**Hand-over note: robot welding torches**

The customer supplies welding equipment to robot builders, who bolt it on and sell it with their machines. They want a pair of water-cooled robotic MIG torches with collision sensors: one for a solid wrist, with its cable outside the arm, and one for a hollow wrist, with its cable through the arm. Nothing may need setting on site. They need 400 pairs a year.

- **Rating:** 500 A at 100% duty in CO2, 1.2 mm wire, 18 l/min of gas, 1.2 l/min of water at 4 bar, 5 bar at most.
- **Solid wrist:** ISO 9409-1-40-4-M6, 50 mm rim. Feeder: Euro connector, EN 60974-12.
- **Hollow wrist:** eight M4 and two 4 mm dowels on 56 mm, 45 mm bore, turning 180° each way. Feeder: M30 x 1.5 nut, 12 mm wire pin, M6 terminal.
- **Both:** M8 x 30 contact tips, DN 5 water couplings, 24 V stop loop.
- **Reach:** necks of 45° (solid) and 22° (hollow). Mouth at most 600 and 475 mm ahead of the flange. Nothing over 30 mm thick in the front 100 mm.
- **Mass:** at most 5 and 3.5 kg, without hoses.
- **Crash:** the mouth gives 40 mm sideways and 4 mm head-on, stops the robot within 20 mm, and returns within 0.2 mm. No false stops at 1 g of acceleration. With the give used up, it carries 85 N sideways and 450 N head-on (solid), 110 and 420 N (hollow).
- **Service:** a worn front is changed by hand, without draining the cooler.
- **Surroundings:** spatter, damp, constant shaking. Robot and outer surfaces stay insulated from the welding current.
- **Cost:** 1,600 euros a pair to make.

We are a general machine shop with sheet-metal, joining and assembly work, and have regular suppliers for castings, forgings, mouldings, springs, heat treatment and plating.

---

I call the solid-wrist torch A and the hollow-wrist torch B. Two demands pull against each other. 500 A without a pause wants thick copper and plenty of water, while the front has to stay under 30 mm and the whole torch has to yield in a crash and come back to the same point.

**Beside one wrist, through the other**

B is simple to lay out: neck, body, sensor and cable share one axis. On A the wrist blocks that axis. If I keep A in line, its 32 mm hose pack has to turn aside ahead of the sensor. A bend of five diameters is 160 mm. With 87 mm of sensor and 368 mm from the hose ends to the mouth, that makes 615 mm, over the limit of 600. So A's torch stands beside its sensor on a cranked bracket, 118 mm from axis to axis, and the cable runs straight back past the wrist. The mouth then lies 534 mm ahead of the flange on A and 417 mm on B. A's 45° neck also brings the mouth back to 35 mm from the sensor's axis, which keeps crash twist small.

**A seat that comes back**

The tool point must return within 0.2 mm, so I want a seat with no play. Three 12 mm balls are pressed into the housing at a radius of 27 mm. A plate with three radial vees rests on them, and springs hold it there. Nothing else locates the plate.

The springs act through a piston, whose socket bears on a dome fixed to the plate. The dome's centre is the pivot, so tilt, twist or push all lift the piston straight, and one switch sees them all.

One big coil round B's cable would be fewer pieces. At 50 mm mean diameter and 1,090 N it needs 5.6 mm wire. The 25 mm left at full stroke takes four turns, two of them dead ends, and two working turns press askew. Six small springs of 1.8 mm wire fit on a 25 mm radius instead. Each has 10.1 N/mm and is squeezed 13 mm: 6 x 10.1 x 13 = 788 N, rising to 1,090 N after 5 mm more.

Tipping over two balls takes 788 x 0.0135 = 10.6 N m; over one ball it takes 21 N m. A's mouth is 470 mm from the pivot, so it yields at 23 to 45 N. B's is at 353 mm and yields at 30 to 60 N. I expect friction to add 3 to 8 N m. I estimate A's own weight at 4.1 N m. One g on top makes 8.2 N m, still under 10.6.

The plate tilts 8° before its rim meets the piston, which gives 65 mm at A's mouth and 49 mm at B's. Two dowels end the twist while the balls are still in their vees.

When one ball carries everything, I estimate 3.8 GPa in the vee. The plate and dome nut are therefore case-hardened 16MnCr5, and the piston is phosphor bronze. Plate, dome nut, piston and springs are the same in both torches. That doubles their batches to 800 sets a year and serves the cost aim.

**500 A and water inside 22 mm**

The neck is four nested tubes. Gas and wire liner run in a 9 x 6 copper conductor. Water goes forward between it and a 12 x 11 divider, and returns inside a 16 x 14 copper jacket. Conductor and jacket share the current: 35 + 47 = 82 mm² of copper, or 6 A/mm². A 22 x 19 stainless tube outside takes the knocks, kept dead by glass sleeving and a laminate bush.

The tubes are cut and nested straight, then filled and bent as one at 55 mm radius. Bent tubes could not be threaded into each other afterwards. Flange and head are then silver-brazed on.

I don't take water into the nozzle seat. That would need more joints where the torch is hottest. An alumina sleeve in heat-conducting cement passes the nozzle's heat to the jacket while insulating it. I estimate 0.35 K/W. The nozzle will run hotter than a directly cooled one, and I accept that.

A dry cable for 500 A would need some 120 mm² of copper and would stiffen the pack. I put 16 mm² of copper rope inside the return hose. It makes about 270 W a metre, and 1.2 l/min carries that off for some 3 K a metre.

**A joint made by hand**

The neck's brass flange plugs into a brass current block. A hand nut, M36 x 1.5, draws the two faces together. Nylon under load creeps and would slacken the contact, so a brass insert in the nut carries the pull and the red nylon outside only insulates and grips. A round-cornered hexagon drives the insert even when damp has swollen the nylon.

Two 4 mm dowels stand out 12 mm and enter before the 8 mm water nipples do. Their 0.02 mm of play over 20.8 mm, with the mouth 83 mm off A's neck axis, is worth 0.08 mm either way at the mouth. As the neck comes out, each ball valve shuts after 2 mm, while the nipple's O-ring still seals over 3.2 mm.

**Making 400 of each**

A die-cast sensor housing would still need its bore and ball seats machined, and the two housings differ. A tool of perhaps 25,000 euros adds some 60 euros a piece in the first year. I turn both from 6061-T6, which also keeps the mass down, and bore each cylinder in one chucking. The neck nuts differ too, so they are turned from bar. Only the small acetal conduit grips, 2,400 halves a year, earn moulds. The silicone boots have to be moulded anyway.

Bracket and clamp are milled aluminium. The bracket's arm, 28 x 22 mm, sees 85 N x 0.349 m / 2,875 mm³ = 10 MPa. A's output shaft is 42CrMo4. Balls, dowels, O-rings, switches, liners, conduits, ceramic parts and water couplings are bought.

**Lines, assembly and service**

Liner guide, power cable, water feed, gas hose and control lead run in a 32 mm conduit on A. B's is 39 mm and turns in the wrist adapter. B's cable head is slim enough to be drawn through the 31 mm bore of the torch from the front. The power pin is then clamped on from behind, and the pack comes out the same way. A's head is wider than its conduit, so the conduit goes on first.

Each sensor is built and its switch set on the bench, by sliding the switch's mount 0.4 mm either way. The laminate adapters go on the robot first, with their screw heads sunk. A's sensor follows with four long M5 screws from the front, B's with six M3 from the side. All screws get thread-locking adhesive against the shaking.

**Check against the brief**

- **Interfaces, neck angles:** met: A takes four M6 on 40 mm, B eight M4 and two dowels on 56 mm; the necks bend 45° and 22°. A's Euro plug has no control pins; the stop loop has its own M8 plug.
- **No setting on site:** met; dowels place the sensors, and the switches are set on the bench.
- **Reach:** met, 534 of 600 mm and 417 of 475 mm.
- **Front thickness:** met, 27 mm of the 30 allowed.
- **Mass:** not shown yet. I estimate 4 of 5 kg and 3 of 3.5 kg; to be weighed.
- **Give:** met, at least 49 mm sideways for the 40 asked, and 5 mm head-on for 4.
- **Stop within 20 mm:** to be tested. I expect the switch to open under 2°, which is 16 mm on A and leaves 4 mm for the robot to brake. The customer must say from what speed; if 4 mm is too little, the switch must open sooner.
- **Return within 0.2 mm:** to be tested, and in doubt on A. Less its weight, the springs close it with 10.6 - 4.1 = 6.5 N m, and friction may take 8; the piston's socket then needs a slicker lining.
- **False stops at 1 g:** to be tested. The estimated weight leaves 2.4 N m for the drag of the hoses.
- **Crash loads:** to be tested. A's outer tube sees 450 N x 83 mm / 464 mm³ = 80 MPa in bending, which is safe against the 205 MPa or so at which soft 304 yields. The laminate bush is the tight spot: 6 x 37,200 / (22 x 15²) = 45 MPa at its edges. The supplier must confirm that for warm, damp laminate, or bush and socket get longer.
- **500 A at full duty, with the stated gas and water:** to be tested, nozzle temperature above all.
- **Change of front without draining:** met, as the valves shut at 2 mm and the O-rings seal to 3.2 mm. A few drops will escape there, and the neck's own water, 19 ml on A and 16 ml on B, can run out of its open nipples.
- **Insulation:** missed at B's feeder terminal, which is bare, as are the stem ahead of it and the screws under it, and relies on the feeder's guard. Before B is released, an insulating cover must enclose all three and the lug of the feeder's cable; whether the feeder has room for it is to be checked. The model still lacks this cover. Elsewhere to be tested in damp.
- **Spatter and shaking:** to be tested.
- **180° of wrist turn:** not shown. B's conduit turns freely, but the 200° I allow its lines is an assumption, and the power cable takes that twist over only some 540 mm. The lines' life is to be tested; if it falls short, the pack must be longer.
- **Cost:** not costed against the 1,600 euros; parts and shop hours must be priced before release. Shared sensor works, shared coupling parts and few moulds serve it.

Three more trade-offs are mine. The trip force varies two to one with direction, which three balls bring with them. B's sensor plug stands out 60 mm from the axis, and programmers must allow for it. Both conduits are only about half a metre long, so the feeder has to sit close behind the wrist; the customer has yet to confirm the room.

design.py (build123d, millimetres) builds the pieces and their assembly, and ends with product, the parts list, where each made piece names the folder of its shop programs. Its other words: bodies: what moves as one, the first standing still; joins: how the copies of a body hold; joints: a tree, each at 0 in the pose drawn; stops: copies that meet at the end of a range; couples: gears, screws, belts and cables; followers: pushed along until they touch; springs: their two ends; cables: drawn only; order: each copy with the way it comes from, and how far; show: about six seconds of the product at work; stands: false if it is held, hung or bolted down; mounted: what a wall, door or bench holds; bends: pressed aside as the other moves; part_of: the larger machine; yearly: how many are made in a year; spec: the ratings, loads, sizes and flows of such a product; drives: what moves each axis; tools: tool points with their payload. Part 1 of 4:

FILE: design.py
"""A pair of water-cooled robotic MIG/MAG torches of the 500 A class, each with its collision sensor.

Torch A stands beside the wrist on a bracket and ends in a Euro plug; torch B lies on the axis of a hollow wrist and ends in a power pin.
Both are shaken all day, so every screw and set screw is fitted with medium thread-locking adhesive.
In a torch's own frame Z runs back along the cable, X is up and Y is the near side; angles about Z count from the top toward the near side.
"""

import math
from itertools import pairwise
from typing import NamedTuple

from build123d import *


class Thread(NamedTuple):
    """A thread on the axis of a turned piece."""

    male: bool
    d: float
    pitch: float
    start: float
    end: float


class Turned(NamedTuple):
    """The outline of a turned piece: corners (diameter, z) with z rising. A third item breaks the corner: C(chamfer) or R(radius)."""

    outside: list
    inside: list = ()
    threads: list = ()


class Holes(NamedTuple):
    """Like holes. Each place lies in a mouth, its Z pointing out of the metal."""

    name: str
    places: list
    d: float
    depth: float
    pitch: float = 0  # tapped, to that depth
    core: float = 0  # depth of the tap drill
    reamed: bool = False
    counterbore: tuple = ()  # diameter, depth
    countersink: float = 0
    cone: bool = False  # something seats in the 118 degree point of its drill


class Knurl(NamedTuple):
    d: float
    start: float
    end: float
    teeth: int


class Neck(NamedTuple):
    reach: float  # from the coupling face to the bend's corner
    angle: float
    seat: float  # from the corner to the nozzle seat


def C(size):
    return "chamfer", size


def R(size):
    return "radius", size


def rear(x, y, z):
    """A place on a face that looks toward +Z."""
    return Pos(x, y, z)


def front(x, y, z):
    """A place on a face that looks toward -Z."""
    return Pos(x, y, z) * Rot(180, 0, 0)


def radial(angle, radius, z):
    """A place that looks away from the axis."""
    return Rot(0, 0, angle) * Pos(radius, 0, z) * Rot(0, 90, 0)


def facing(angle, x, y, z):
    """A place that looks the way of that angle: 0 up, 90 to the near side, 180 down."""
    return Pos(x, y, z) * radial(angle, 0, 0)


def polar(radius, angle):
    return radius * math.cos(math.radians(angle)), radius * math.sin(math.radians(angle))


def spaced(count, first=0):
    return [first + 360 / count * k for k in range(count)]


# ---------------------------------------------------------------- Fits and pose
SLIP = 0.05  # play of a pilot or a slide, on the diameter
PRESS = 0.04  # interference of a press fit
GAP = 0.1  # room for silver filler or glue, and end play, on the diameter
LEAD_IN = 0.8  # chamfer in the mouth of a fitted hole, on the diameter
DOWEL_PLAY = 0.02  # of a reamed hole that a dowel slides in
POINT = math.tan(math.radians(31))  # height of a 118 degree drill's point, for each mm of radius
KNURL_DEPTH = 0.2
ORIGIN_A, RISE_A = (-267, 0, 584.5), 26.2  # the front of A's clamp, and the slope of its axis
ORIGIN_B, RISE_B = (-171.5, 0, 175.5), 29.75  # the back of B's neck nut

# ---------------------------------------------------------------- Neck: z = 0 is the coupling face
NECK_A = Neck(reach=228, angle=45, seat=31)
NECK_B = Neck(reach=187, angle=22, seat=25)
BEND_R = 55
OUTER_D, OUTER_BORE = 22, 19
JACKET_D, JACKET_BORE = 16, 14  # the water comes back inside it
DIVIDER_D, DIVIDER_BORE = 12, 11  # the water runs forward inside it
CONDUCTOR_D, CONDUCTOR_BORE = 9, 6  # gas and liner run inside it
LINER_D, LINER_BORE, WIRE_D = 4, 1.8, 1.2
OUTER_Z, BRAID_Z, JACKET_Z, DIVIDER_Z, CONDUCTOR_Z, LINER_Z = -21, -18, -14.5, -9, -1.5, 19  # where each begins
OUTER_S, BRAID_S, JACKET_S, DIVIDER_S, CONDUCTOR_S = 11, 0, 22, 15.5, 23  # where each ends, beyond the back of the nozzle seat

PLUG_D, PLUG_L = 30, 36  # the flange, which enters the current block
RIM_D, RIM_Z, RIM_END = 33.8, -33, -30.5  # the nut's brass insert bears on this rim, so nothing but metal holds the contact shut
BUSH_D = 25  # the flange's socket holds the outer tube over 15 mm, in an insulating bush
SPIGOT_D, SPIGOT_L, GAS_RING_Z = 10, 7, 3.5
PORT_R = 10  # pitch radius of the ports
GAS_PORT, RETURN_PORT, FEED_PORT = 0, 90, 270
WATERWAY_D, FEED_Z, RETURN_Z, GALLERY, STOPPER_R = 3, -7.3, -12.8, 3.5, 13.3  # cross holes, each shut by a pressed ball
NIPPLE_D, NIPPLE_BORE, NIPPLE_IN, NIPPLE_OUT, NIPPLE_SLOT = 4, 2.6, 4.5, 8, (2, 2.5)
SEAL_D, SEAL_L, SEAL_Z, SEAL_GROOVE = 6, 5.2, 3.7, (4.5, 1.4)  # an O-ring 4.5 x 1, squeezed 20%, seals over 3.2 of travel; the valve has shut after 2
NECK_DOWEL_D, NECK_DOWEL_L, NECK_DOWEL_IN = 4, 20, 8  # two dowels enter before nipples and thread do, and one way only
NECK_DOWELS = [polar(10.5, angle) for angle in (150, 315)]

NECK_FLANGE = Turned(
    outside=[(PLUG_D - SLIP, -PLUG_L, C(0.4)), (PLUG_D - SLIP, RIM_Z), (RIM_D, RIM_Z, C(0.2)), (RIM_D, RIM_END, C(0.2)), (PLUG_D - SLIP, RIM_END), (PLUG_D - SLIP, 0, C(0.4)),
             (SPIGOT_D - SLIP, 0), (SPIGOT_D - SLIP, GAS_RING_Z - 1), (7.6, GAS_RING_Z - 1), (7.6, GAS_RING_Z + 1), (SPIGOT_D - SLIP, GAS_RING_Z + 1),
             (SPIGOT_D - SLIP, SPIGOT_L, C(0.5))],
    inside=[(BUSH_D, -PLUG_L, C(0.3)), (BUSH_D, BRAID_Z), (JACKET_D + GAP, BRAID_Z, C(0.3)), (JACKET_D + GAP, JACKET_Z), (JACKET_BORE, JACKET_Z),
            (JACKET_BORE, JACKET_Z + GALLERY), (DIVIDER_D + GAP, JACKET_Z + GALLERY), (DIVIDER_D + GAP, DIVIDER_Z), (DIVIDER_BORE, DIVIDER_Z),
            (DIVIDER_BORE, DIVIDER_Z + GALLERY), (CONDUCTOR_D + GAP, DIVIDER_Z + GALLERY), (CONDUCTOR_D + GAP, CONDUCTOR_Z), (5.8, CONDUCTOR_Z), (5.8, SPIGOT_L)])
WATER_PORTS = [rear(*polar(PORT_R, angle), 0) for angle in (FEED_PORT, RETURN_PORT)]
FLANGE_FACE_HOLES = [
    Holes("feed way", WATER_PORTS[:1], WATERWAY_D, -FEED_Z),
    Holes("return way", WATER_PORTS[1:], WATERWAY_D, -RETURN_Z),
    Holes("nipple seats", WATER_PORTS, NIPPLE_D, NIPPLE_IN + 0.8, reamed=True),
    Holes("dowel holes", [rear(x, y, 0) for x, y in NECK_DOWELS], NECK_DOWEL_D, NECK_DOWEL_IN + 1, reamed=True, countersink=NECK_DOWEL_D + LEAD_IN)]
FLANGE_CROSS_HOLES = Holes("cross ways", [radial(FEED_PORT, PLUG_D / 2, FEED_Z), radial(RETURN_PORT, PLUG_D / 2, RETURN_Z)], WATERWAY_D - PRESS, 10.5, reamed=True)
VALVE_NIPPLE = Turned(
    outside=[(NIPPLE_D + 0.025, -NIPPLE_IN, C(0.3)), (NIPPLE_D + 0.025, 0), (SEAL_D, 0), (SEAL_D, SEAL_Z - SEAL_GROOVE[1] / 2), (SEAL_GROOVE[0], SEAL_Z - SEAL_GROOVE[1] / 2),
             (SEAL_GROOVE[0], SEAL_Z + SEAL_GROOVE[1] / 2), (SEAL_D, SEAL_Z + SEAL_GROOVE[1] / 2), (SEAL_D, SEAL_L, C(0.2)), (NIPPLE_D - 0.2, SEAL_L),
             (NIPPLE_D - 0.2, NIPPLE_OUT, C(0.2))],
    inside=[(NIPPLE_BORE, -NIPPLE_IN), (NIPPLE_BORE, NIPPLE_OUT)])

NUT_Z, NUT_THREAD, INSERT_D = -38, (36, 1.5), 39
NOSE_Z, SNAP_WIRE, SNAP_Z, SPLIT = -42, 2, NUT_Z - GAP, 1  # the bush's nose, with the groove for a snap ring DIN 7993 A 30; the gap between two halves
NECK_BUSH = Turned(
    outside=[(PLUG_D, NOSE_Z, C(0.5)), (PLUG_D, SNAP_Z - SNAP_WIRE), (PLUG_D - SNAP_WIRE, SNAP_Z - SNAP_WIRE), (PLUG_D - SNAP_WIRE, SNAP_Z), (PLUG_D, SNAP_Z), (PLUG_D, -PLUG_L),
             (BUSH_D - GAP, -PLUG_L), (BUSH_D - GAP, BRAID_Z, C(0.4))],
    inside=[(OUTER_D + GAP, NOSE_Z, C(0.4)), (OUTER_D + GAP, BRAID_Z)])

BLOCK_D, BLOCK_NOSE_Z, BLOCK_SHOULDER_Z, BLOCK_L = 34, -30, -21, 26  # its thread ends before the nut's windows, which lie over the insulator
NUT_HEX, NUT_HEX_R, NUT_HEX_END = 36, 10, -34  # the nut turns its insert by a round-cornered hexagon, which still drives when damp has swollen the nylon
NUT_INSERT = Turned(
    outside=[(INSERT_D - 0.4, -PLUG_L, C(0.5)), (INSERT_D - 0.4, NUT_HEX_END), (INSERT_D + 2 * PRESS, NUT_HEX_END + 0.6), (INSERT_D + 2 * PRESS, BLOCK_SHOULDER_Z - 0.3, C(0.2))],
    inside=[(PLUG_D + 0.3, -PLUG_L, C(0.3)), (PLUG_D + 0.3, RIM_Z), (NUT_THREAD[0] - 1.6, RIM_Z), (NUT_THREAD[0] - 1.6, RIM_END), (NUT_THREAD[0], RIM_END),
            (NUT_THREAD[0], BLOCK_SHOULDER_Z - 0.3)],
    threads=[Thread(False, *NUT_THREAD, RIM_END, BLOCK_SHOULDER_Z - 0.3)])
INSERT_KNURL = Knurl(INSERT_D + 2 * PRESS, RIM_Z, RIM_Z + 8, 60)
NUT_A_D, NUT_A_END, NUT_B_D, NUT_B_END = 44, -12.5, 45, -7
NUT_FLUTES, FLUTE_D, FLUTE_DEPTH, NUT_RIM = 12, 8, 0.7, 7.5  # the flutes stop at the rim that holds the windows
WINDOWS, WINDOW_W, WINDOW_BACK, WINDOW_D, WINDOW_R = spaced(3, 75), 3, 3.8, 16, 25.5


def neck_nut_outline(d, end):
    return Turned(
        outside=[(d - 1, NUT_Z, R(1.5)), (d, end - NUT_RIM), (d, end, C(0.6))],
        inside=[(PLUG_D + 0.3, NUT_Z, C(0.2)), (PLUG_D + 0.3, NUT_HEX_END), (INSERT_D, NUT_HEX_END), (INSERT_D, end, C(0.4))])


NECK_NUT_A, NECK_NUT_B = neck_nut_outline(NUT_A_D, NUT_A_END), neck_nut_outline(NUT_B_D, NUT_B_END)

# ---------------------------------------------------------------- Front end: z runs forward from the back of the nozzle seat
SEAT_D, SEAT_L, SEAT_END, NOZZLE_THREAD = 27, 13, 23, (24, 1)
HEAD_Z, HEAD_END, HOLDER_THREAD = 18, 38, (10, 1)
HEAD_NOSE_Z, HEAD_SLOT = 13, 5  # two prongs centre the divider, and the water turns round between them
INSULATOR_END, DIFFUSER_END, GAS_HOLE_D, GAS_HOLE_Z = 26, 47, 2, 41.5
NOZZLE_BORE, SHANK_D, HOLDER_D, HOLDER_FLATS = 19.5, 12, 14, (12, 5)
TIP_D, TIP_L, TIP_THREAD, TIP_THREAD_L, TIP_FLATS = 10, 23, (8, 1.25), 7, (8, 8)  # contact tip M8 x 30
TIP_RECESS, TIP_BORE, LINER_IN_TIP = 1, 1.35, 3
MOUTH_A, MOUTH_B = 86, 77
TIP_A, TIP_B = MOUTH_A - TIP_RECESS - TIP_L, MOUTH_B - TIP_RECESS - TIP_L  # where the tip's shoulder lies
SEAT_COLLAR_L = 3

NOZZLE_SEAT = Turned(
    outside=[(SEAT_D, 0, C(1)), (SEAT_D, SEAT_L, C(0.3)), (22.6, SEAT_L), (22.6, SEAT_L + 2), (NOZZLE_THREAD[0], SEAT_L + 2), (NOZZLE_THREAD[0], SEAT_END, C(0.7))],
    inside=[(OUTER_D + GAP, 0, C(0.3)), (OUTER_D + GAP, OUTER_S), (OUTER_BORE, OUTER_S), (OUTER_BORE, SEAT_END)],
    threads=[Thread(True, *NOZZLE_THREAD, SEAT_L + 2, SEAT_END)])
SEAT_COLLAR = Turned([(SEAT_D, -SEAT_COLLAR_L, C(0.8)), (SEAT_D, 0, C(0.2))], [(OUTER_D + GAP, -SEAT_COLLAR_L), (OUTER_D + GAP, 0)])
NECK_HEAD = Turned(
    outside=[(DIVIDER_BORE - GAP, HEAD_NOSE_Z, C(0.3)), (DIVIDER_BORE - GAP, HEAD_Z), (JACKET_BORE - GAP, HEAD_Z, C(0.4)), (JACKET_BORE - GAP, JACKET_S), (JACKET_D, JACKET_S),
             (JACKET_D, HEAD_END, C(0.4))],
    inside=[(CONDUCTOR_D + GAP, HEAD_NOSE_Z), (CONDUCTOR_D + GAP, CONDUCTOR_S), (CONDUCTOR_BORE, CONDUCTOR_S), (CONDUCTOR_BORE, 26), (9, 26), (9, 29), (HOLDER_THREAD[0], 29),
            (HOLDER_THREAD[0], HEAD_END)],
    threads=[Thread(False, *HOLDER_THREAD, 29, HEAD_END)])
# Alumina, bedded in heat-conducting cement, leads the nozzle's heat from its seat into the water jacket (about 0.35 K/W) and keeps it dead
SEAT_INSULATOR = Turned([(OUTER_BORE - GAP, BRAID_S + 1), (OUTER_BORE - GAP, INSULATOR_END)], [(JACKET_D + GAP, BRAID_S + 1), (JACKET_D + GAP, INSULATOR_END)])
DIFFUSER = Turned(
    outside=[(NOZZLE_BORE - GAP, INSULATOR_END, C(0.3)), (NOZZLE_BORE - GAP, HEAD_END), (17.5, HEAD_END + 1), (17.5, DIFFUSER_END, C(0.8))],
    inside=[(JACKET_D + GAP, INSULATOR_END, C(0.3)), (JACKET_D + GAP, HEAD_END + GAP), (14.5, HEAD_END + GAP), (14.5, DIFFUSER_END - 2), (SHANK_D + GAP, DIFFUSER_END - 2),
            (SHANK_D + GAP, DIFFUSER_END)])
DIFFUSER_HOLES = Holes("gas holes", [radial(angle, 8.75, GAS_HOLE_Z) for angle in spaced(6)], GAS_HOLE_D, 2.5)
HOLDER_HOLES = Holes("gas holes", [radial(angle, SHANK_D / 2, GAS_HOLE_Z - 0.5) for angle in spaced(4)], GAS_HOLE_D, 4)
CONTACT_TIP = Turned(
    outside=[(TIP_THREAD[0], -TIP_THREAD_L, C(0.8)), (TIP_THREAD[0], -2), (6.4, -2), (6.4, 0), (TIP_D, 0, C(0.3)), (TIP_D, 12), (6, TIP_L, R(1))],
    inside=[(LINER_D + GAP, -TIP_THREAD_L), (LINER_D + GAP, LINER_IN_TIP - TIP_THREAD_L), (2.5, LINER_IN_TIP - TIP_THREAD_L), (2.5, 8), (TIP_BORE, 8.35), (TIP_BORE, TIP_L)],
    threads=[Thread(True, *TIP_THREAD, -TIP_THREAD_L, -2)])


def holder_outline(end):
    major, tapped = HOLDER_THREAD[0], end - TIP_THREAD_L - 1
    return Turned(
        outside=[(major, HEAD_END - 8, C(0.7)), (major, HEAD_END - 2), (8.7, HEAD_END - 2), (8.7, HEAD_END), (SHANK_D, HEAD_END), (SHANK_D, DIFFUSER_END + GAP),
                 (HOLDER_D, DIFFUSER_END + GAP), (HOLDER_D, end, C(0.8))],
        inside=[(CONDUCTOR_BORE, HEAD_END - 8), (CONDUCTOR_BORE, tapped - 2.5), (6.75, tapped - 2.5), (6.75, tapped), (TIP_THREAD[0], tapped), (TIP_THREAD[0], end)],
        threads=[Thread(True, *HOLDER_THREAD, HEAD_END - 8, HEAD_END - 2), Thread(False, *TIP_THREAD, tapped, end)])


def nozzle_outline(outside, taper_from, mouth_d):
    major, pitch = NOZZLE_THREAD
    inside = [(major, SEAT_L), (major, SEAT_END + 0.5), (major - 1.1, SEAT_END + 0.5), (major - 1.1, SEAT_END + 2.5), (NOZZLE_BORE, SEAT_END + 2.5),
              (NOZZLE_BORE, taper_from), (mouth_d, outside[-1][1] - 4), (mouth_d, outside[-1][1])]
    return Turned(outside, inside, [Thread(False, major, pitch, SEAT_L, SEAT_END + 0.5)])


TIP_HOLDER_A, TIP_HOLDER_B = holder_outline(TIP_A), holder_outline(TIP_B)
NOZZLE_A = nozzle_outline([(26.5, SEAT_L, C(0.3)), (26.5, 25), (25, 27), (25, 31), (26, 32.5), (26, 37.5), (23.5, 39.5), (22.5, 71, R(20)), (17, MOUTH_A, R(0.8))], 68, 14)
NOZZLE_KNURL = Knurl(25, 27, 31, 40)
NOZZLE_B = nozzle_outline([(SEAT_D, SEAT_L, C(0.3)), (SEAT_D, 32), (24.5, 34), (24.5, 53, R(40)), (19, MOUTH_B, R(0.8))], 54, 15.5)

# ---------------------------------------------------------------- Current block and hose ends: z = 0 is the coupling face
PORT_THREAD, PORT_CORE, PORT_TAPPED = (8, 1), 7, 8
VALVE_SEAT_D, VALVE_SEAT_Z, VALVE_BALL_D = 4.2, 6.8, 5
VALVE_SPRING_D, VALVE_WIRE, VALVE_COILS, VALVE_FREE = 4.6, 0.4, 7, 14
GAS_CROSS_Z, KEY_PIN_D, KEY_PIN_Z, KEY_PIN_R, KEY_PIN_L = 13, 5, 7.5, 13, 10
BARB_IN, BARB_NECK, BARB_COLLAR_D, BARB_COLLAR_L, BARB_END = 7, (6.8, 1.5), 9.6, 3, 14.5
GUIDE_COLLAR_D, POWER_COLLAR_D, POWER_TAIL_Z, POWER_TAIL_END = 8.8, 11, 7, 17
HOSE_HEX, GUIDE_HEX, POWER_HEX = (8, 0.8, BARB_COLLAR_L), (7, 0.8, BARB_COLLAR_L), (9, BARB_COLLAR_L, POWER_TAIL_Z)  # across flats, from and to
HOSE_D, POWER_D, GUIDE_D, CONTROL_D = 8, 10.5, 7.5, 4  # water and gas hose 8 x 5; copper rope in a hose 10.5 x 7.5; the liner's guide tube; control cable
HOSE_TAIL, POWER_TAIL, GUIDE_TAIL, POWER_FERRULE_D = 5.6, 8, 6.4, 11.6
CUP_D, CUP_BORE, CUP_Z, CUP_END = 6.6, 5.3, 23, 31  # the 16 mm2 rope, 5.2 across, is brazed into this cup
POWER_BORE, POWER_BORE_END, POWER_SEAL = 3.5, 20.6, (8.4, 1.5)  # an O-ring 6.5 x 1 in the port's mouth seals, so collar and thread stay bare for the current
LEAD_IN_ANGLE, LEAD_IN_L, LEAD_IN_R = 20, 0.6, 0.2  # the mouth of that seat eases the ring in, as ISO 3601-2 asks; both its edges are rounded
LEAD_IN_D = POWER_SEAL[0] + 2 * LEAD_IN_L * math.tan(math.radians(LEAD_IN_ANGLE))
POWER_RING_Z = -0.9  # the ring lies past the lead-in
CLAMP_RING, CLAMP_EAR = (9, 6, 12), (3, 6.8)  # one-ear hose clamp: diameter, from and to; width and reach of its ear
VALVE_BALL_Z = NIPPLE_OUT + math.sqrt(VALVE_BALL_D**2 - NIPPLE_BORE**2) / 2
VALVE_SPRING_Z = VALVE_BALL_Z + math.sqrt(VALVE_BALL_D**2 - (VALVE_SPRING_D - 2 * VALVE_WIRE) ** 2) / 2
VALVE_FITTED = BLOCK_L - BARB_IN - VALVE_SPRING_Z
VALVE_LIFT = VALVE_BALL_Z - VALVE_SEAT_Z - math.sqrt(VALVE_BALL_D**2 - VALVE_SEAT_D**2) / 2

# The insulator is pressed on until it stops at the back of the block's thread, just clear of the nut's insert.
CURRENT_BLOCK = Turned(
    outside=[(NUT_THREAD[0], BLOCK_NOSE_Z, C(1)), (NUT_THREAD[0], BLOCK_SHOULDER_Z, C(0.1)), (BLOCK_D + 2 * PRESS, BLOCK_SHOULDER_Z), (BLOCK_D + 2 * PRESS, BLOCK_L, C(0.8))],
    inside=[(PLUG_D, BLOCK_NOSE_Z, C(0.7)), (PLUG_D, 0), (SPIGOT_D, 0, C(0.6)), (SPIGOT_D, SPIGOT_L + 0.5), (PORT_CORE, SPIGOT_L + 0.5 + POINT * (SPIGOT_D - PORT_CORE) / 2),
            (PORT_CORE, BLOCK_L - PORT_TAPPED), (PORT_THREAD[0], BLOCK_L - PORT_TAPPED), (PORT_THREAD[0], BLOCK_L)],
    threads=[Thread(True, *NUT_THREAD, BLOCK_NOSE_Z, BLOCK_SHOULDER_Z), Thread(False, *PORT_THREAD, BLOCK_L - PORT_TAPPED, BLOCK_L)])


def ports(name, places, core):
    return Holes(name, places, PORT_THREAD[0], PORT_TAPPED, PORT_THREAD[1], core)


def power_seal(place):
    return Holes("O-ring seat", [place], *POWER_SEAL)


BLOCK_PORTS = {angle: rear(*polar(PORT_R, angle), BLOCK_L) for angle in (GAS_PORT, RETURN_PORT, FEED_PORT)}
BLOCK_REAR_HOLES = [
    Holes("valve seats", [BLOCK_PORTS[FEED_PORT], BLOCK_PORTS[RETURN_PORT]], VALVE_SEAT_D, BLOCK_L + 0.5),
    ports("valve chambers", [BLOCK_PORTS[FEED_PORT], BLOCK_PORTS[RETURN_PORT]], BLOCK_L - VALVE_SEAT_Z - 0.85),
    ports("gas port", [BLOCK_PORTS[GAS_PORT]], BLOCK_L - GAS_CROSS_Z - 1)]
BLOCK_SEAL = power_seal(BLOCK_PORTS[RETURN_PORT])
BLOCK_FRONT_HOLES = [
    Holes("seal bores", [place * front(0, 0, 0) for place in WATER_PORTS], SEAL_D + GAP, SEAL_L + 0.8, reamed=True, countersink=SEAL_D + GAP + 1),
    Holes("dowel holes", [front(x, y, 0) for x, y in NECK_DOWELS], NECK_DOWEL_D + DOWEL_PLAY, NECK_DOWEL_L - NECK_DOWEL_IN + 1, reamed=True, countersink=NECK_DOWEL_D + LEAD_IN)]
BLOCK_CROSS_HOLES = [
    Holes("gas cross way", [radial(GAS_PORT, BLOCK_D / 2, GAS_CROSS_Z)], WATERWAY_D - PRESS, 15, reamed=True),
    Holes("key pin hole", [radial(0, BLOCK_D / 2, KEY_PIN_Z)], KEY_PIN_D, BLOCK_D / 2 - KEY_PIN_R, reamed=True)]
KEY_PIN = Turned([(KEY_PIN_D + PRESS, 0, C(0.5)), (KEY_PIN_D + PRESS, KEY_PIN_L, C(0.5))])


def barb_stud(collar):
    """The threaded end of a barb; z = 0 is the face that its collar bears on."""
    major, (neck, length) = PORT_THREAD[0], BARB_NECK
    return [(major, -BARB_IN, C(0.6)), (major, -length), (neck, -length), (neck, 0), (collar, 0)]


def barb_tail(tail, start, end):
    ridges = [corner for z in range(round(start) + 2, round(end) - 2, 3) for corner in ((tail - 0.6, z + 0.5), (tail, z + 0.9))]
    return [(tail, start), (tail, start + 1.5), *ridges, (tail - 0.7, end)]


def barb_outline(collar, tail, bore):
    """A barbed hose tail. Its thread is sealed and locked by anaerobic sealant."""
    return Turned([*barb_stud(collar), (collar, BARB_COLLAR_L), *barb_tail(tail, BARB_COLLAR_L, BARB_END)], [(bore, -BARB_IN), (bore, BARB_END)], [BARB_THREAD])


BARB_THREAD = Thread(True, *PORT_THREAD, -BARB_IN, -BARB_NECK[1])
HOSE_BARB, GUIDE_BARB = barb_outline(BARB_COLLAR_D, HOSE_TAIL, 3.2), barb_outline(GUIDE_COLLAR_D, GUIDE_TAIL, 4.3)
# The water leaves the power barb's bore by two side holes, and runs on between cup and hose; no section of its copper is less than the rope's.
POWER_BARB = Turned(
    outside=[*barb_stud(POWER_COLLAR_D), (POWER_COLLAR_D, POWER_TAIL_Z), *barb_tail(POWER_TAIL, POWER_TAIL_Z, POWER_TAIL_END), (CUP_D, POWER_TAIL_END), (CUP_D, CUP_END, C(0.2))],
    inside=[(POWER_BORE, -BARB_IN), (POWER_BORE, POWER_BORE_END), (0, POWER_BORE_END + POINT * POWER_BORE / 2), (0, CUP_Z), (CUP_BORE, CUP_Z), (CUP_BORE, CUP_END)],
    threads=[BARB_THREAD])
POWER_BARB_HOLES = Holes("water holes", [radial(angle, CUP_D / 2, POWER_BORE_END - 1.5) for angle in spaced(2)], 2.5, CUP_D / 2 - 0.5)

# ---------------------------------------------------------------- Body of torch A: z = 0 is the front of the clamp
COUPLING_A = 12
CLAMP_BORE, CLAMP_L, CLAMP_HALF, CAP_TOP, CAP_FLAT, SADDLE_DEPTH, BRACKET_T = 38, 24, 29, 28, 12, 29, 28
CLAMP_SCREW_Y, CLAMP_SCREW_SEAT, SADDLE_SCREW_Y, SADDLE_SCREW_SEAT = 23, 8, 8.5, -24.5
SADDLE_DOWELS, SADDLE_DOWEL_D, SADDLE_DOWEL_IN = (4.5, 19.5), 4, 7
BODY_Z, BODY_RING_D, BODY_RING_END, BODY_D, BODY_END, BODY_BORE, CONDUIT_NUT_END = 27, 51, 41, 46, 111, 38, 147
PILOT_D, SET_GROOVE_D, SET_GROOVE_W, SET_SCREW_L = 42, 40, 4.5, 5  # where body or carrier sits on an insulator
BODY_SET_Z, SOCKET_ANGLE, SOCKET_A_Z, SOCKET_A_R = 34, 45, 52, 22
SOCKET_D, SOCKET_H, SOCKET_THREAD, SOCKET_TAIL = 18, 4, (10, 0.75), 5
CONDUIT_THREAD = (42, 1.5)
CONDUIT_A_D, CONDUIT_A_ROOT, CONDUIT_A_BORE, CONDUIT_A_PITCH, CONDUIT_A_RIBS = 32, 28.6, 27, 4.8, 119
GRIP_A_D, GRIP_A_Z, GRIP_A_L = 40, 123, CONDUIT_A_PITCH
GRIP_PEG_R, GRIP_PEG_D, GRIP_PEG_H, GRIP_NOTCH = 18.2, 2.6, 1.5, (3, 1.8)  # a peg on each half, and the notch that it lies in
NUT_DRAW = 0.3  # nut and collar squeeze the grips before they reach their shoulders
CONDUIT_A_Z, CONDUIT_A_L = GRIP_A_Z - CONDUIT_A_PITCH, CONDUIT_A_RIBS * CONDUIT_A_PITCH
REAR_GRIP_Z = CONDUIT_A_Z + (CONDUIT_A_RIBS - 2) * CONDUIT_A_PITCH


def set_groove(z):
    return [(PILOT_D - SLIP, z - SET_GROOVE_W / 2), (SET_GROOVE_D, z - SET_GROOVE_W / 2), (SET_GROOVE_D, z + SET_GROOVE_W / 2), (PILOT_D - SLIP, z + SET_GROOVE_W / 2)]


def socket_hole(radius, z):
    return Holes("socket thread", [radial(SOCKET_ANGLE, radius + 1, z)], SOCKET_THREAD[0], 6, SOCKET_THREAD[1], 6, counterbore=(SOCKET_D + 2, 1))


def grip_outline(d, length, crest, root, z, width):
    """A ring with one rib, which lies in a groove of the conduit."""
    rib = [(crest + 0.2, z - width / 2), (root + 0.2, z - width / 2), (root + 0.2, z + width / 2), (crest + 0.2, z + width / 2)]
    return Turned([(d, 0, C(0.4)), (d, length, C(0.4))], [(crest + 0.2, 0), *rib, (crest + 0.2, length)])


INSULATOR_A = Turned(
    outside=[(CLAMP_BORE, COUPLING_A + BLOCK_SHOULDER_Z, C(0.4)), (CLAMP_BORE, CLAMP_L), (52, CLAMP_L, C(0.3)), (52, BODY_Z, C(0.3)), (PILOT_D - SLIP, BODY_Z),
             *set_groove(BODY_SET_Z), (PILOT_D - SLIP, BODY_RING_END, C(0.6))],
    inside=[(BLOCK_D, COUPLING_A + BLOCK_SHOULDER_Z, C(0.3)), (BLOCK_D, BODY_RING_END)])
INSULATOR_A_HOLE = Holes("key pin hole", [radial(0, CLAMP_BORE / 2, COUPLING_A + KEY_PIN_Z)], KEY_PIN_D, 4, reamed=True)
BODY_SLEEVE = Turned(
    outside=[(BODY_RING_D, BODY_Z, C(0.5)), (BODY_RING_D, BODY_RING_END, C(1)), (BODY_D, BODY_RING_END), (BODY_D, BODY_END, C(0.3)), (39.7, BODY_END), (39.7, BODY_END + 3),
             (CONDUIT_THREAD[0], BODY_END + 3), (CONDUIT_THREAD[0], GRIP_A_Z, C(1))],
    inside=[(PILOT_D, BODY_Z, C(0.5)), (PILOT_D, BODY_RING_END + 0.5), (BODY_BORE, BODY_RING_END + 0.5), (BODY_BORE, BODY_END - 6), (34, BODY_END - 2), (34, GRIP_A_Z)],
    threads=[Thread(True, *CONDUIT_THREAD, BODY_END + 3, GRIP_A_Z)])
BODY_SET_HOLES = Holes("set screw holes", [radial(angle, BODY_RING_D / 2, BODY_SET_Z) for angle in spaced(2)], 4, 5.5, 0.7, 5.5)
BODY_SOCKET_HOLE = socket_hole(SOCKET_A_R, SOCKET_A_Z)
CONDUIT_NUT = Turned(
    outside=[(47, BODY_END + NUT_DRAW, C(0.4)), (48.5, 127, R(70)), (38, CONDUIT_NUT_END, C(0.6))],
    inside=[(CONDUIT_THREAD[0], BODY_END + NUT_DRAW), (CONDUIT_THREAD[0], GRIP_A_Z + 1.5), (GRIP_A_D + 0.4, GRIP_A_Z + 1.5), (GRIP_A_D + 0.4, GRIP_A_Z + GRIP_A_L),
            (CONDUIT_A_D + 0.6, GRIP_A_Z + GRIP_A_L), (CONDUIT_A_D + 0.6, CONDUIT_NUT_END, C(0.5))],
    threads=[Thread(False, *CONDUIT_THREAD, BODY_END + NUT_DRAW, GRIP_A_Z + 1.5)])
GRIP_HALF_A = grip_outline(GRIP_A_D, GRIP_A_L, CONDUIT_A_D, CONDUIT_A_ROOT, CONDUIT_A_PITCH / 2, 1.6)

CAP_HOLES = Holes("clamp screw holes", [facing(0, CAP_TOP, side * CLAMP_SCREW_Y, CLAMP_L / 2) for side in (1, -1)], 5.5, CAP_TOP, counterbore=(9.5, CAP_TOP - CLAMP_SCREW_SEAT))
CAP_KEY_HOLE = Holes("key pin hole", [facing(180, CLAMP_BORE / 2 - 0.5, 0, COUPLING_A + KEY_PIN_Z)], KEY_PIN_D + 0.2, 5.5)
SADDLE_TOP_HOLES = [
    Holes("clamp screw threads", [facing(0, -SPLIT / 2, side * CLAMP_SCREW_Y, CLAMP_L / 2) for side in (1, -1)], 5, 13, 0.8, 15),
    Holes("foot screw holes", [facing(0, -13, side * SADDLE_SCREW_Y, CLAMP_L / 2) for side in (1, -1)], 5.5, SADDLE_DEPTH - 13, counterbore=(9.5, -13 - SADDLE_SCREW_SEAT))]
SADDLE_DOWEL_HOLES = Holes("dowel holes", [facing(180, -SADDLE_DEPTH, 0, z) for z in SADDLE_DOWELS], SADDLE_DOWEL_D + 0.02, 6.5, reamed=True, countersink=SADDLE_DOWEL_D + LEAD_IN)

# ---------------------------------------------------------------- Bracket, in the frame of torch A
OFFSET_A, CRANK = 118, 30  # from the torch's axis down to the sensor's; slope of the arm
ARM_TOP, ARM_BOTTOM, CRANK_TOP_Z, CRANK_BOTTOM_Z = -36, -58, 91, 50
KNUCKLE_Z, KNUCKLE_END, KNUCKLE_BOTTOM = 99, 127, -136
RECESS_AT, RECESS_SIZE, RECESS_R, RECESS_DEPTH = (-60, 94), (46, 22), 4.5, 5
STUB_D, STUB_L, END_SCREW_Z = 20, 19, 102  # the end screw, at 40 N m, draws the stub's end onto the floor of its bore
SLIT_W, SLIT_END, PINCH_AT, PINCH_SEAT = 3.1, -88, (-102.5, 115), 8
BRACKET_TOP_HOLES = [
    Holes("saddle threads", [facing(0, -SADDLE_DEPTH, side * SADDLE_SCREW_Y, CLAMP_L / 2) for side in (1, -1)], 5, 13, 0.8, 16),
    Holes("dowel holes", [facing(0, -SADDLE_DEPTH, 0, z) for z in SADDLE_DOWELS], SADDLE_DOWEL_D, SADDLE_DOWEL_IN + 1, reamed=True, countersink=SADDLE_DOWEL_D + LEAD_IN)]
BRACKET_PINCH_HOLES = [
    Holes("pinch screw thread", [facing(90, PINCH_AT[0], 0, PINCH_AT[1])], 8, BRACKET_T / 2, 1.25, BRACKET_T / 2),
    Holes("pinch screw hole", [facing(90, PINCH_AT[0], BRACKET_T / 2, PINCH_AT[1])], 8.5, BRACKET_T / 2, counterbore=(14, BRACKET_T / 2 - PINCH_SEAT))]
BRACKET_STUB_HOLE = Holes("stub bore", [rear(-OFFSET_A, 0, KNUCKLE_END)], STUB_D, STUB_L, reamed=True, countersink=STUB_D + LEAD_IN)
BRACKET_END_HOLE = Holes("end screw hole", [front(-OFFSET_A, 0, KNUCKLE_Z)], 13, KNUCKLE_END - KNUCKLE_Z - STUB_L, counterbore=(19, END_SCREW_Z - KNUCKLE_Z))

# ---------------------------------------------------------------- Both collision sensors
# Six springs press a piston onto a dome, and so the tilt plate's three vees onto three balls in the housing. Nothing else holds the plate: it has no play, and the springs follow
# any wear. The dome's centre is the pivot, so the piston is lifted on its own axis and can't cock. The chamber is packed with MoS2 grease.
DATUM_A, DATUM_B, PIVOT_Z = 164, 70, 7  # where z = 0 of each sensor lies along its torch; the pivot, level with the balls' centres
TILT, TWIST, PUSH = 8, 3.4, 5
CYLINDER_D, WALL_Z, WALL_HOLE, HOUSING_END = 68, PIVOT_Z + 0.5, 39, 60  # the housing's bore, and its front wall
BALL_D, BALL_R, BALL_ANGLES = 12, 27, spaced(3, 60)
STOP_D, STOP_L, STOP_IN, STOP_R, STOP_ANGLES, STOP_NOTCH = 6, 20, 9, 29, (120, 240), 9.5  # two dowels in notches of the plate end the twist, with the balls still in their vees
TILT_PLATE_D, TILT_PLATE_Z, TILT_PLATE_END, TILT_PLATE_FLAT, HUB_END = 62, 9.3, 19.2, 24.5, 16.2  # at full tilt its rim meets the piston
VEE_Z, VEE_R, ROOT_D = PIVOT_Z + BALL_D / 2 * math.sqrt(2), BALL_R - 1, 2  # root of the 90 degree grooves, where they begin, and the round along each root
ROOT_Z = VEE_Z + 0.1 - ROOT_D / 2
RELIEF_R, RELIEF_DEPTH = 22, 1.5  # lets the rim dip between two balls
PLATE_THREAD, PLATE_COLLAR_D, PLATE_THREAD_END, TILT_PLATE_BORE = (35, 1), 38, 24, 35.03
PLATE_PIN_D, PLATE_PIN_L, PLATE_PIN_Z, PLATE_PIN_R = 4, 8, 12.8, 15.7  # a spring pin clocks the plate on shaft or carrier, without play
DOME_R, DOME_RIM, DOME_BORE, DOME_NOTCH = 27, 45, 31, (3, 1.2)
PISTON_Z, PISTON_T, PISTON_END, PISTON_BORE, SKIRT_BORE, PISTON_PLAY = 23.5, 8.5, 47, 35, 64, 0.2  # it floats in its play, and leaves the centring to the vees
SPRING_R, SPRING_ANGLES, SPRING_Z, SPRING_END, POCKET_D = 25, spaced(6), 28, 58, 12.6
# At 10.1 N/mm each the springs press with 790 to 1090 N: 11 to 21 N m of tilt or 21 N m of twist lift the piston, and friction adds 3 to 8.
SPRING_D, SPRING_WIRE, SPRING_COILS, SPRING_FREE = 12, 1.8, 10, 43
DOG_ANGLE, DOG_D, DOG_Z, DOG_L = 270, 6, PISTON_Z + PISTON_T / 2, 15  # it only works A's switch
PLATE_Z = PISTON_END + PUSH
SWITCH_SIZE, SWITCH_FOOT, SWITCH_PITCH, SWITCH_PLUNGER_X = (12.8, 6.5, 5.8), 1.5, 6.5, -1.5
SWITCH_FREE, SWITCH_HELD = 5.9, 5.35  # top of the plunger above the holes: at rest, and as the seated piston holds it, midway between its click and its stop
SWITCH_SETTING = 0.4  # box and hatch slide this far each way under their screws, to set the switch


def dome_zone(z, bore):
    """Three corners for a zone of the dome's sphere, from the plane z up to the bore."""
    wide, narrow = math.acos((z - PIVOT_Z) / DOME_R) - 0.01, math.asin(bore / 2 / DOME_R) + 0.01
    middle, reach = (wide + narrow) / 2, DOME_R / math.cos((wide - narrow) / 2)
    return [(2 * (DOME_R - (z - PIVOT_Z) * math.cos(wide)) / math.sin(wide), z), (2 * reach * math.sin(middle), PIVOT_Z + reach * math.cos(middle), R(DOME_R)),
            (bore, PIVOT_Z + (DOME_R - bore / 2 * math.sin(narrow)) / math.cos(narrow))]


def plate_seat(datum=0):
    """The end of shaft or carrier: collar, seat for the tilt plate, and thread for the dome nut."""
    major = PLATE_THREAD[0]
    corners = [(PLATE_COLLAR_D, PIVOT_Z, C(0.5)), (PLATE_COLLAR_D, TILT_PLATE_Z), (major - SLIP, TILT_PLATE_Z), (major - SLIP, HUB_END - 0.5), (major - 1.4, HUB_END - 0.5),
               (major - 1.4, HUB_END + 1.5), (major, HUB_END + 1.5), (major, PLATE_THREAD_END, C(0.7))]
    return [(d, z + datum, *edge) for d, z, *edge in corners], Thread(True, *PLATE_THREAD, datum + HUB_END + 1.5, datum + PLATE_THREAD_END)


def housing_outline(outside, mouth):
    return Turned(outside, [*mouth, (WALL_HOLE, WALL_Z, C(0.3)), (CYLINDER_D, WALL_Z), (CYLINDER_D, HOUSING_END, C(0.8))])


def wall_holes(clock=0):
    """In the housing's front wall: each ball is pressed down into the cone of its hole."""
    depth = WALL_Z - PIVOT_Z + BALL_D / 2 * math.hypot(1, POINT) - POINT * (BALL_D - PRESS) / 2
    return [Holes("ball seats", [rear(*polar(BALL_R, angle + clock), WALL_Z) for angle in BALL_ANGLES], BALL_D - PRESS, depth, reamed=True, cone=True),
            Holes("stop dowel holes", [rear(*polar(STOP_R, angle + clock), WALL_Z) for angle in STOP_ANGLES], STOP_D - 0.03, STOP_IN + 0.8, reamed=True)]


TILT_PLATE = Turned(
    outside=[(TILT_PLATE_D, TILT_PLATE_Z, C(0.3)), (TILT_PLATE_D, TILT_PLATE_END, C(0.3))],
    inside=[(TILT_PLATE_BORE, TILT_PLATE_Z, C(0.4)), (TILT_PLATE_BORE, HUB_END), (DOME_RIM + 0.6, HUB_END, R(0.6)), (DOME_RIM + 0.6, TILT_PLATE_END)])
TILT_PLATE_HOLE = Holes("spring pin hole", [radial(0, TILT_PLATE_FLAT, PLATE_PIN_Z)], PLATE_PIN_D, TILT_PLATE_FLAT - PLATE_THREAD[0] / 2 + 0.5)
DOME = dome_zone(PIVOT_Z + math.sqrt(DOME_R**2 - (DOME_RIM / 2) ** 2), DOME_BORE + 1.5)
DOME_END = DOME[-1][1]
DOME_NUT = Turned(
    outside=[(DOME[0][0], HUB_END, C(0.3)), *DOME],
    inside=[(PLATE_THREAD[0], HUB_END), (PLATE_THREAD[0], PLATE_THREAD_END + 0.3), (PLATE_THREAD[0] - 1.1, PLATE_THREAD_END + 0.3), (PLATE_THREAD[0] - 1.1, PLATE_THREAD_END + 2),
            (DOME_BORE, PLATE_THREAD_END + 2), (DOME_BORE, DOME_END, C(0.3))],
    threads=[Thread(False, *PLATE_THREAD, HUB_END, PLATE_THREAD_END + 0.3)])
PISTON = Turned(
    outside=[(CYLINDER_D - PISTON_PLAY, PISTON_Z, C(0.5)), (CYLINDER_D - PISTON_PLAY, PISTON_END, C(0.5))],
    inside=[*dome_zone(PISTON_Z, PISTON_BORE), (PISTON_BORE, PISTON_Z + PISTON_T, C(0.5)), (SKIRT_BORE, PISTON_Z + PISTON_T, R(0.8)), (SKIRT_BORE, PISTON_END)])
PISTON_POCKETS = Holes("spring pockets", [rear(*polar(SPRING_R, angle), PISTON_Z + PISTON_T) for angle in SPRING_ANGLES], POCKET_D, PISTON_Z + PISTON_T - SPRING_Z)
PISTON_DOG_HOLE = Holes("dog thread", [radial(DOG_ANGLE, (CYLINDER_D - PISTON_PLAY) / 2, DOG_Z)], 4, 8, 0.7, 9.5)
PLATE_POCKETS = Holes("spring pockets", [front(*polar(SPRING_R, angle), PLATE_Z) for angle in SPRING_ANGLES], POCKET_D, SPRING_END - PLATE_Z, countersink=POCKET_D + LEAD_IN)

# ---------------------------------------------------------------- Sensor A
HOUSING_A_D, HOUSING_A_Z, PLATE_A_END, ADAPTER_A_END = 94, -12, 66, 73
CLOCK_A = 360 - DOG_ANGLE  # balls, plate, piston and springs stand so that the dog is on top
STUB_Z, NECK_D, BOOT_A_Z, BOOT_A_D, BOOT_A_RIM = KNUCKLE_END - STUB_L - DATUM_A, 23, -27, 37, 52
STUB_END = STUB_Z + STUB_L + 0.3  # the narrow shoulder stays clear of the bracket
STUB_KEY, STUB_KEY_Z, STUB_KEY_DEPTH = (14, 3), -46.5, 1.8
FRONT_PLATE_D, FRONT_PLATE_Z, FRONT_SCREW_R = 78, -16, 31
LABEL_ANGLE, LABEL_R, LABEL_Z, LABEL_W, GREASE_Z = 77, 44.8, 11, 22, -2
BOX_SEAT, BOX_Z, BOX_W, BOX_H, BOX_WALL, BOX_FLOOR, LID_T, LID_CHAMFER = 37, 8, 58, 27, 3.5, 5, 8, 0.8
BOX_SCREW_Y, BOX_SCREW_Z, BOX_POST, GLAND_AT = 24, (13, 55), 9.5, (-19, 39)
BOX_START, BOX_END = BOX_Z + SWITCH_SETTING + GAP, HOUSING_END - SWITCH_SETTING - GAP  # between the seat's step and the rear plate, with room to slide
RIM_SCREW_R, MOUNT_SCREW_SUNK, MOUNT_DOWEL_L = 40, 3.5, 16
INSERT_A = (7.5, 5.5, 10.5, 1)  # flanged threaded insert M5: diameter, length, and its flange's
GREASE_R = 25  # where the grease way opens into the chamber
SWITCH_A_Z = DOG_Z - DOG_D / 2 - SWITCH_HELD

SHAFT_SEAT, SHAFT_THREAD = plate_seat()
OUTPUT_SHAFT = Turned(
    outside=[(STUB_D - 0.02, STUB_Z, C(0.8)), (STUB_D - 0.02, STUB_END), (NECK_D, STUB_END, C(0.2)), (NECK_D, BOOT_A_Z), (21, BOOT_A_Z),
             (21, BOOT_A_Z + 3), (NECK_D, BOOT_A_Z + 3), (NECK_D, PIVOT_Z, R(4)), *SHAFT_SEAT],
    inside=[(12, STUB_Z), (12, STUB_Z + 17), (10.25, STUB_Z + 17), (10.25, PLATE_PIN_Z), (24, PLATE_PIN_Z), (24, PLATE_THREAD_END, C(0.5))],
    threads=[Thread(False, 12, 1.75, STUB_Z, STUB_Z + 17), SHAFT_THREAD])
HOUSING_A = housing_outline([(HOUSING_A_D, HOUSING_A_Z, C(0.6)), (HOUSING_A_D, HOUSING_END, C(0.3))], [(BOOT_A_D - 3, HOUSING_A_Z, C(0.5)), (BOOT_A_D - 3, -1), (WALL_HOLE, 2)])
FRONT_SCREWS = [polar(FRONT_SCREW_R, angle) for angle in spaced(4, 45)]
PLATE_A_SCREWS, MOUNT_A_DOWEL = [polar(RIM_SCREW_R, angle) for angle in (90, 270)], polar(RIM_SCREW_R, 180)
MOUNT_A_SCREWS = [polar(RIM_SCREW_R, angle) for angle in (60, 120, 240, 300)]
BOX_SCREWS = [(side * BOX_SCREW_Y, z) for side in (1, -1) for z in BOX_SCREW_Z]
HOUSING_A_WALL_HOLES = wall_holes(CLOCK_A)
HOUSING_A_FRONT_HOLES = [
    Holes("front plate threads", [front(x, y, HOUSING_A_Z) for x, y in FRONT_SCREWS], 4, 7.5, 0.7, 9.5),
    Holes("mount screw holes", [front(x, y, HOUSING_A_Z) for x, y in MOUNT_A_SCREWS], 5.5, 37, counterbore=(9.5, MOUNT_SCREW_SUNK))]

HOUSING_A_REAR_HOLES = [
    Holes("rear plate threads", [rear(x, y, HOUSING_END) for x, y in PLATE_A_SCREWS], 5, 15.5, 0.8, 18),
    Holes("mount screw holes", [rear(x, y, HOUSING_END) for x, y in MOUNT_A_SCREWS], 6, 37),
    Holes("dowel hole", [rear(*MOUNT_A_DOWEL, HOUSING_END)], 4 + DOWEL_PLAY, 6, reamed=True, countersink=4 + LEAD_IN)]
HOUSING_A_TOP_HOLES = Holes("box threads", [facing(0, BOX_SEAT, y, z) for y, z in BOX_SCREWS], 3, 9, 0.5, 10.2)
GREASE_HOLES = [
    Holes("grease way", [radial(LABEL_ANGLE, HOUSING_A_D / 2, GREASE_Z)], 4, HOUSING_A_D / 2 - GREASE_R + 2),
    Holes("grease plug thread", [radial(LABEL_ANGLE, HOUSING_A_D / 2, GREASE_Z)], 8, 16.5, 1.25, 19, counterbore=(16, 4.5))]
GREASE_OUTLET = Holes("grease outlet", [rear(*polar(GREASE_R, LABEL_ANGLE), WALL_Z)], 3, WALL_Z - GREASE_Z)
FRONT_PLATE = Turned(
    outside=[(FRONT_PLATE_D, FRONT_PLATE_Z, R(1.5)), (FRONT_PLATE_D, HOUSING_A_Z, C(0.3))],
    inside=[(BOOT_A_D + 0.4, FRONT_PLATE_Z), (BOOT_A_D + 0.4, HOUSING_A_Z - 1.3), (BOOT_A_RIM + 1, HOUSING_A_Z - 1.3), (BOOT_A_RIM + 1, HOUSING_A_Z)])
FRONT_PLATE_HOLES = Holes("screw holes", [front(x, y, FRONT_PLATE_Z) for x, y in FRONT_SCREWS], 4.5, HOUSING_A_Z - FRONT_PLATE_Z, countersink=9)
FRONT_PLATE_SCALLOPS = Holes("scallops for the mount screws", [front(x, y, FRONT_PLATE_Z) for x, y in MOUNT_A_SCREWS], 10, HOUSING_A_Z - FRONT_PLATE_Z)
BOOT_A = Turned(
    outside=[(26, BOOT_A_Z, R(0.8)), (27, BOOT_A_Z + 2), (BOOT_A_D, BOOT_A_Z + 2, R(4.5)), (BOOT_A_D, HOUSING_A_Z - 1.5), (BOOT_A_RIM, HOUSING_A_Z - 1.5),
             (BOOT_A_RIM, HOUSING_A_Z)],
    inside=[(20.4, BOOT_A_Z), (20.4, BOOT_A_Z + 3), (24, BOOT_A_Z + 3), (25, BOOT_A_Z + 3.5), (BOOT_A_D - 3, BOOT_A_Z + 3.5, R(3)), (BOOT_A_D - 3, HOUSING_A_Z)])
WRIST_D, WRIST_CIRCLE, WRIST_Z = 50, 40, 71  # robot flange ISO 9409-1-40-4-M6, taken by its rim
HUB_D, HUB_Z = 60, 63  # the adapter's hub, in the rear plate
REAR_PLATE_A = Turned(
    outside=[(CYLINDER_D - SLIP, PLATE_Z, C(0.6)), (CYLINDER_D - SLIP, HOUSING_END), (HOUSING_A_D, HOUSING_END, C(0.3)), (HOUSING_A_D, PLATE_A_END)],
    inside=[(32, PLATE_Z), (32, SPRING_END), (0, SPRING_END), (0, HUB_Z - 2), (HUB_D, HUB_Z - 2), (HUB_D, PLATE_A_END, C(0.5))])
PLATE_A_POCKETS = PLATE_POCKETS._replace(places=[Rot(0, 0, CLOCK_A) * place for place in PLATE_POCKETS.places])
PLATE_A_HOLES = [
    Holes("screw holes", [rear(x, y, PLATE_A_END) for x, y in PLATE_A_SCREWS], 5.5, PLATE_A_END - HOUSING_END, countersink=11.2),
    Holes("mount screw holes", [rear(x, y, PLATE_A_END) for x, y in MOUNT_A_SCREWS], 5.5, PLATE_A_END - HOUSING_END),
    Holes("dowel hole", [rear(*MOUNT_A_DOWEL, PLATE_A_END)], 4, PLATE_A_END - HOUSING_END, reamed=True, countersink=4 + LEAD_IN)]
ADAPTER_A = Turned(
    outside=[(HUB_D - GAP, HUB_Z, C(0.5)), (HUB_D - GAP, PLATE_A_END), (HOUSING_A_D, PLATE_A_END), (HOUSING_A_D, ADAPTER_A_END, C(0.6))],
    inside=[(20, HUB_Z), (20, WRIST_Z), (WRIST_D + SLIP, WRIST_Z), (WRIST_D + SLIP, ADAPTER_A_END, C(0.4))])
# The adapter is screwed to the robot first, its heads sunk clear of the rear plate; four long screws then hold the sensor, and are driven from the front.
ADAPTER_A_INSERT_HOLES = Holes("insert holes", [rear(x, y, ADAPTER_A_END) for x, y in MOUNT_A_SCREWS], INSERT_A[0] - 2 * PRESS, ADAPTER_A_END - PLATE_A_END, reamed=True,
                               counterbore=(INSERT_A[2] + 0.5, ADAPTER_A_END - PLATE_A_END - INSERT_A[1] + INSERT_A[3] - 0.2))
ADAPTER_A_CLOCK_HOLE = Holes("dowel hole", [front(*MOUNT_A_DOWEL, PLATE_A_END)], 4 + DOWEL_PLAY, ADAPTER_A_END - PLATE_A_END, reamed=True, countersink=4 + LEAD_IN)
ADAPTER_A_WRIST_HOLES = Holes("wrist screw holes", [front(*polar(WRIST_CIRCLE / 2, angle), HUB_Z) for angle in spaced(4, 45)], 6.6, WRIST_Z - HUB_Z, countersink=15)
ADAPTER_A_DOWEL_HOLE = Holes("wrist dowel hole", [rear(WRIST_CIRCLE / 2, 0, WRIST_Z)], 6, 5.5, reamed=True, countersink=6 + LEAD_IN)
DOG = Turned([(4, -7, C(0.5)), (4, -1.2), (3.1, -1.2), (3.1, 0), (DOG_D - SLIP, 0), (DOG_D - SLIP, DOG_L, C(0.3))], threads=[Thread(True, 4, 0.7, -7, -1.2)])
DOG_SLOT = (1, 1.5)  # for the screwdriver
BOX_HOLES = [
    Holes("screw holes", [facing(0, BOX_SEAT + BOX_H, y, z) for y, z in BOX_SCREWS], 3 + 2 * SWITCH_SETTING, BOX_H),
    Holes("switch threads", [facing(0, BOX_SEAT + BOX_FLOOR, side * SWITCH_PITCH / 2 - SWITCH_PLUNGER_X, SWITCH_A_Z) for side in (1, -1)], 2, BOX_FLOOR, 0.4, BOX_FLOOR)]
LID_HOLES = [
    Holes("screw holes", [facing(0, BOX_SEAT + BOX_H + LID_T, y, z) for y, z in BOX_SCREWS], 3.4, LID_T, counterbore=(6, 3)),
    Holes("gland thread", [facing(0, BOX_SEAT + BOX_H + LID_T, *GLAND_AT)], 12, LID_T, 1.5, LID_T)]

# ---------------------------------------------------------------- Sensor B
HOUSING_B_D, HOUSING_B_Z, BOOT_SEAT_D, BEAD_Z, CAP_B_END, BAND_B_Z, BAND_B_D = 76, -11, 70, -4.5, 12, 50, 78
PLATE_B_D, PLATE_B_END = 80, 69.5
ADAPTER_B_D, ADAPTER_B_Z, ADAPTER_B_END, MOUNT_SCREW_Z, MOUNT_SCREW_ANGLES = 70, 62, 71.5, 65.7, (0, 45, 135, 180, 225, 315)
INSERT_B, MOUNT_B_DOWEL_OUT = (5, 6), 2.5  # threaded insert M3: its outside thread and length; how far the clocking dowel stands out of the rear plate
RECESS_B_ANGLES, RECESS_B_R, BAND_SCREW_Z = (30, 150, 210, 330), 36.8, 55
MARK_ANGLE, MARK_R, MARK_Z, MARK_END, MARK_W, MARK_GROOVE = 90, 36.5, 30, 55, 8, 2  # the forked groove on the near side
HATCH_SEAT, HATCH_T, HATCH_W, HATCH_Z, HATCH_END, HATCH_SCREW, HATCH_CHAMFER = 34.8, 3, 20, 1.2, 28, (5.8, 5.2), 0.6
WELL_FLOOR, WELL_W, WELL_Z, WELL_END, LEAD_R, LEAD_B_D = 28.8, 15, 9.3, 25.5, 31.5, 3  # the switch's well, and the way that its lead is potted in
SWITCH_B_Z = PISTON_Z - SWITCH_HELD
CONDUIT_B_D, CONDUIT_B_ROOT, CONDUIT_B_BORE, CONDUIT_B_PITCH = 39, 35, 33, 6
GRIP_B_D, GRIP_B_L, GRIP_B_RIB, GRIP_LUG_D = 44, 5.8, 3.8, 3.8
HOLLOW_CIRCLE = 56  # hollow wrist: eight M4 and two 4 mm dowels on 56

HOUSING_B = housing_outline(
    [(BOOT_SEAT_D, HOUSING_B_Z, C(1.5)), (BOOT_SEAT_D, BEAD_Z - 1.5), (BOOT_SEAT_D - 2, BEAD_Z - 1.5), (BOOT_SEAT_D - 2, BEAD_Z + 1.5), (BOOT_SEAT_D, BEAD_Z + 1.5),
     (BOOT_SEAT_D, 0), (HOUSING_B_D - 1, 0, C(0.4)), (HOUSING_B_D - 1, CAP_B_END - 0.5), (HOUSING_B_D, CAP_B_END), (HOUSING_B_D, BAND_B_Z - 1), (BAND_B_D, BAND_B_Z),
     (BAND_B_D, HOUSING_END, C(0.3))], [(57, HOUSING_B_Z, C(0.3)), (57, -5), (48, -5), (WALL_HOLE, 1)])
HOUSING_B_WALL_HOLES = wall_holes()
BAND_HOLES = Holes("band screw holes", [radial(angle, BAND_B_D / 2 - 0.3, BAND_SCREW_Z) for angle in RECESS_B_ANGLES], 4.5, 5.5, countersink=9)
HATCH_SCREWS = [(side * HATCH_SCREW[0], HATCH_SCREW[1]) for side in (1, -1)]
HOUSING_B_TOP_HOLES = Holes("hatch threads", [facing(0, HATCH_SEAT, y, z) for y, z in HATCH_SCREWS], 3, 5.7, 0.5, 6.6)
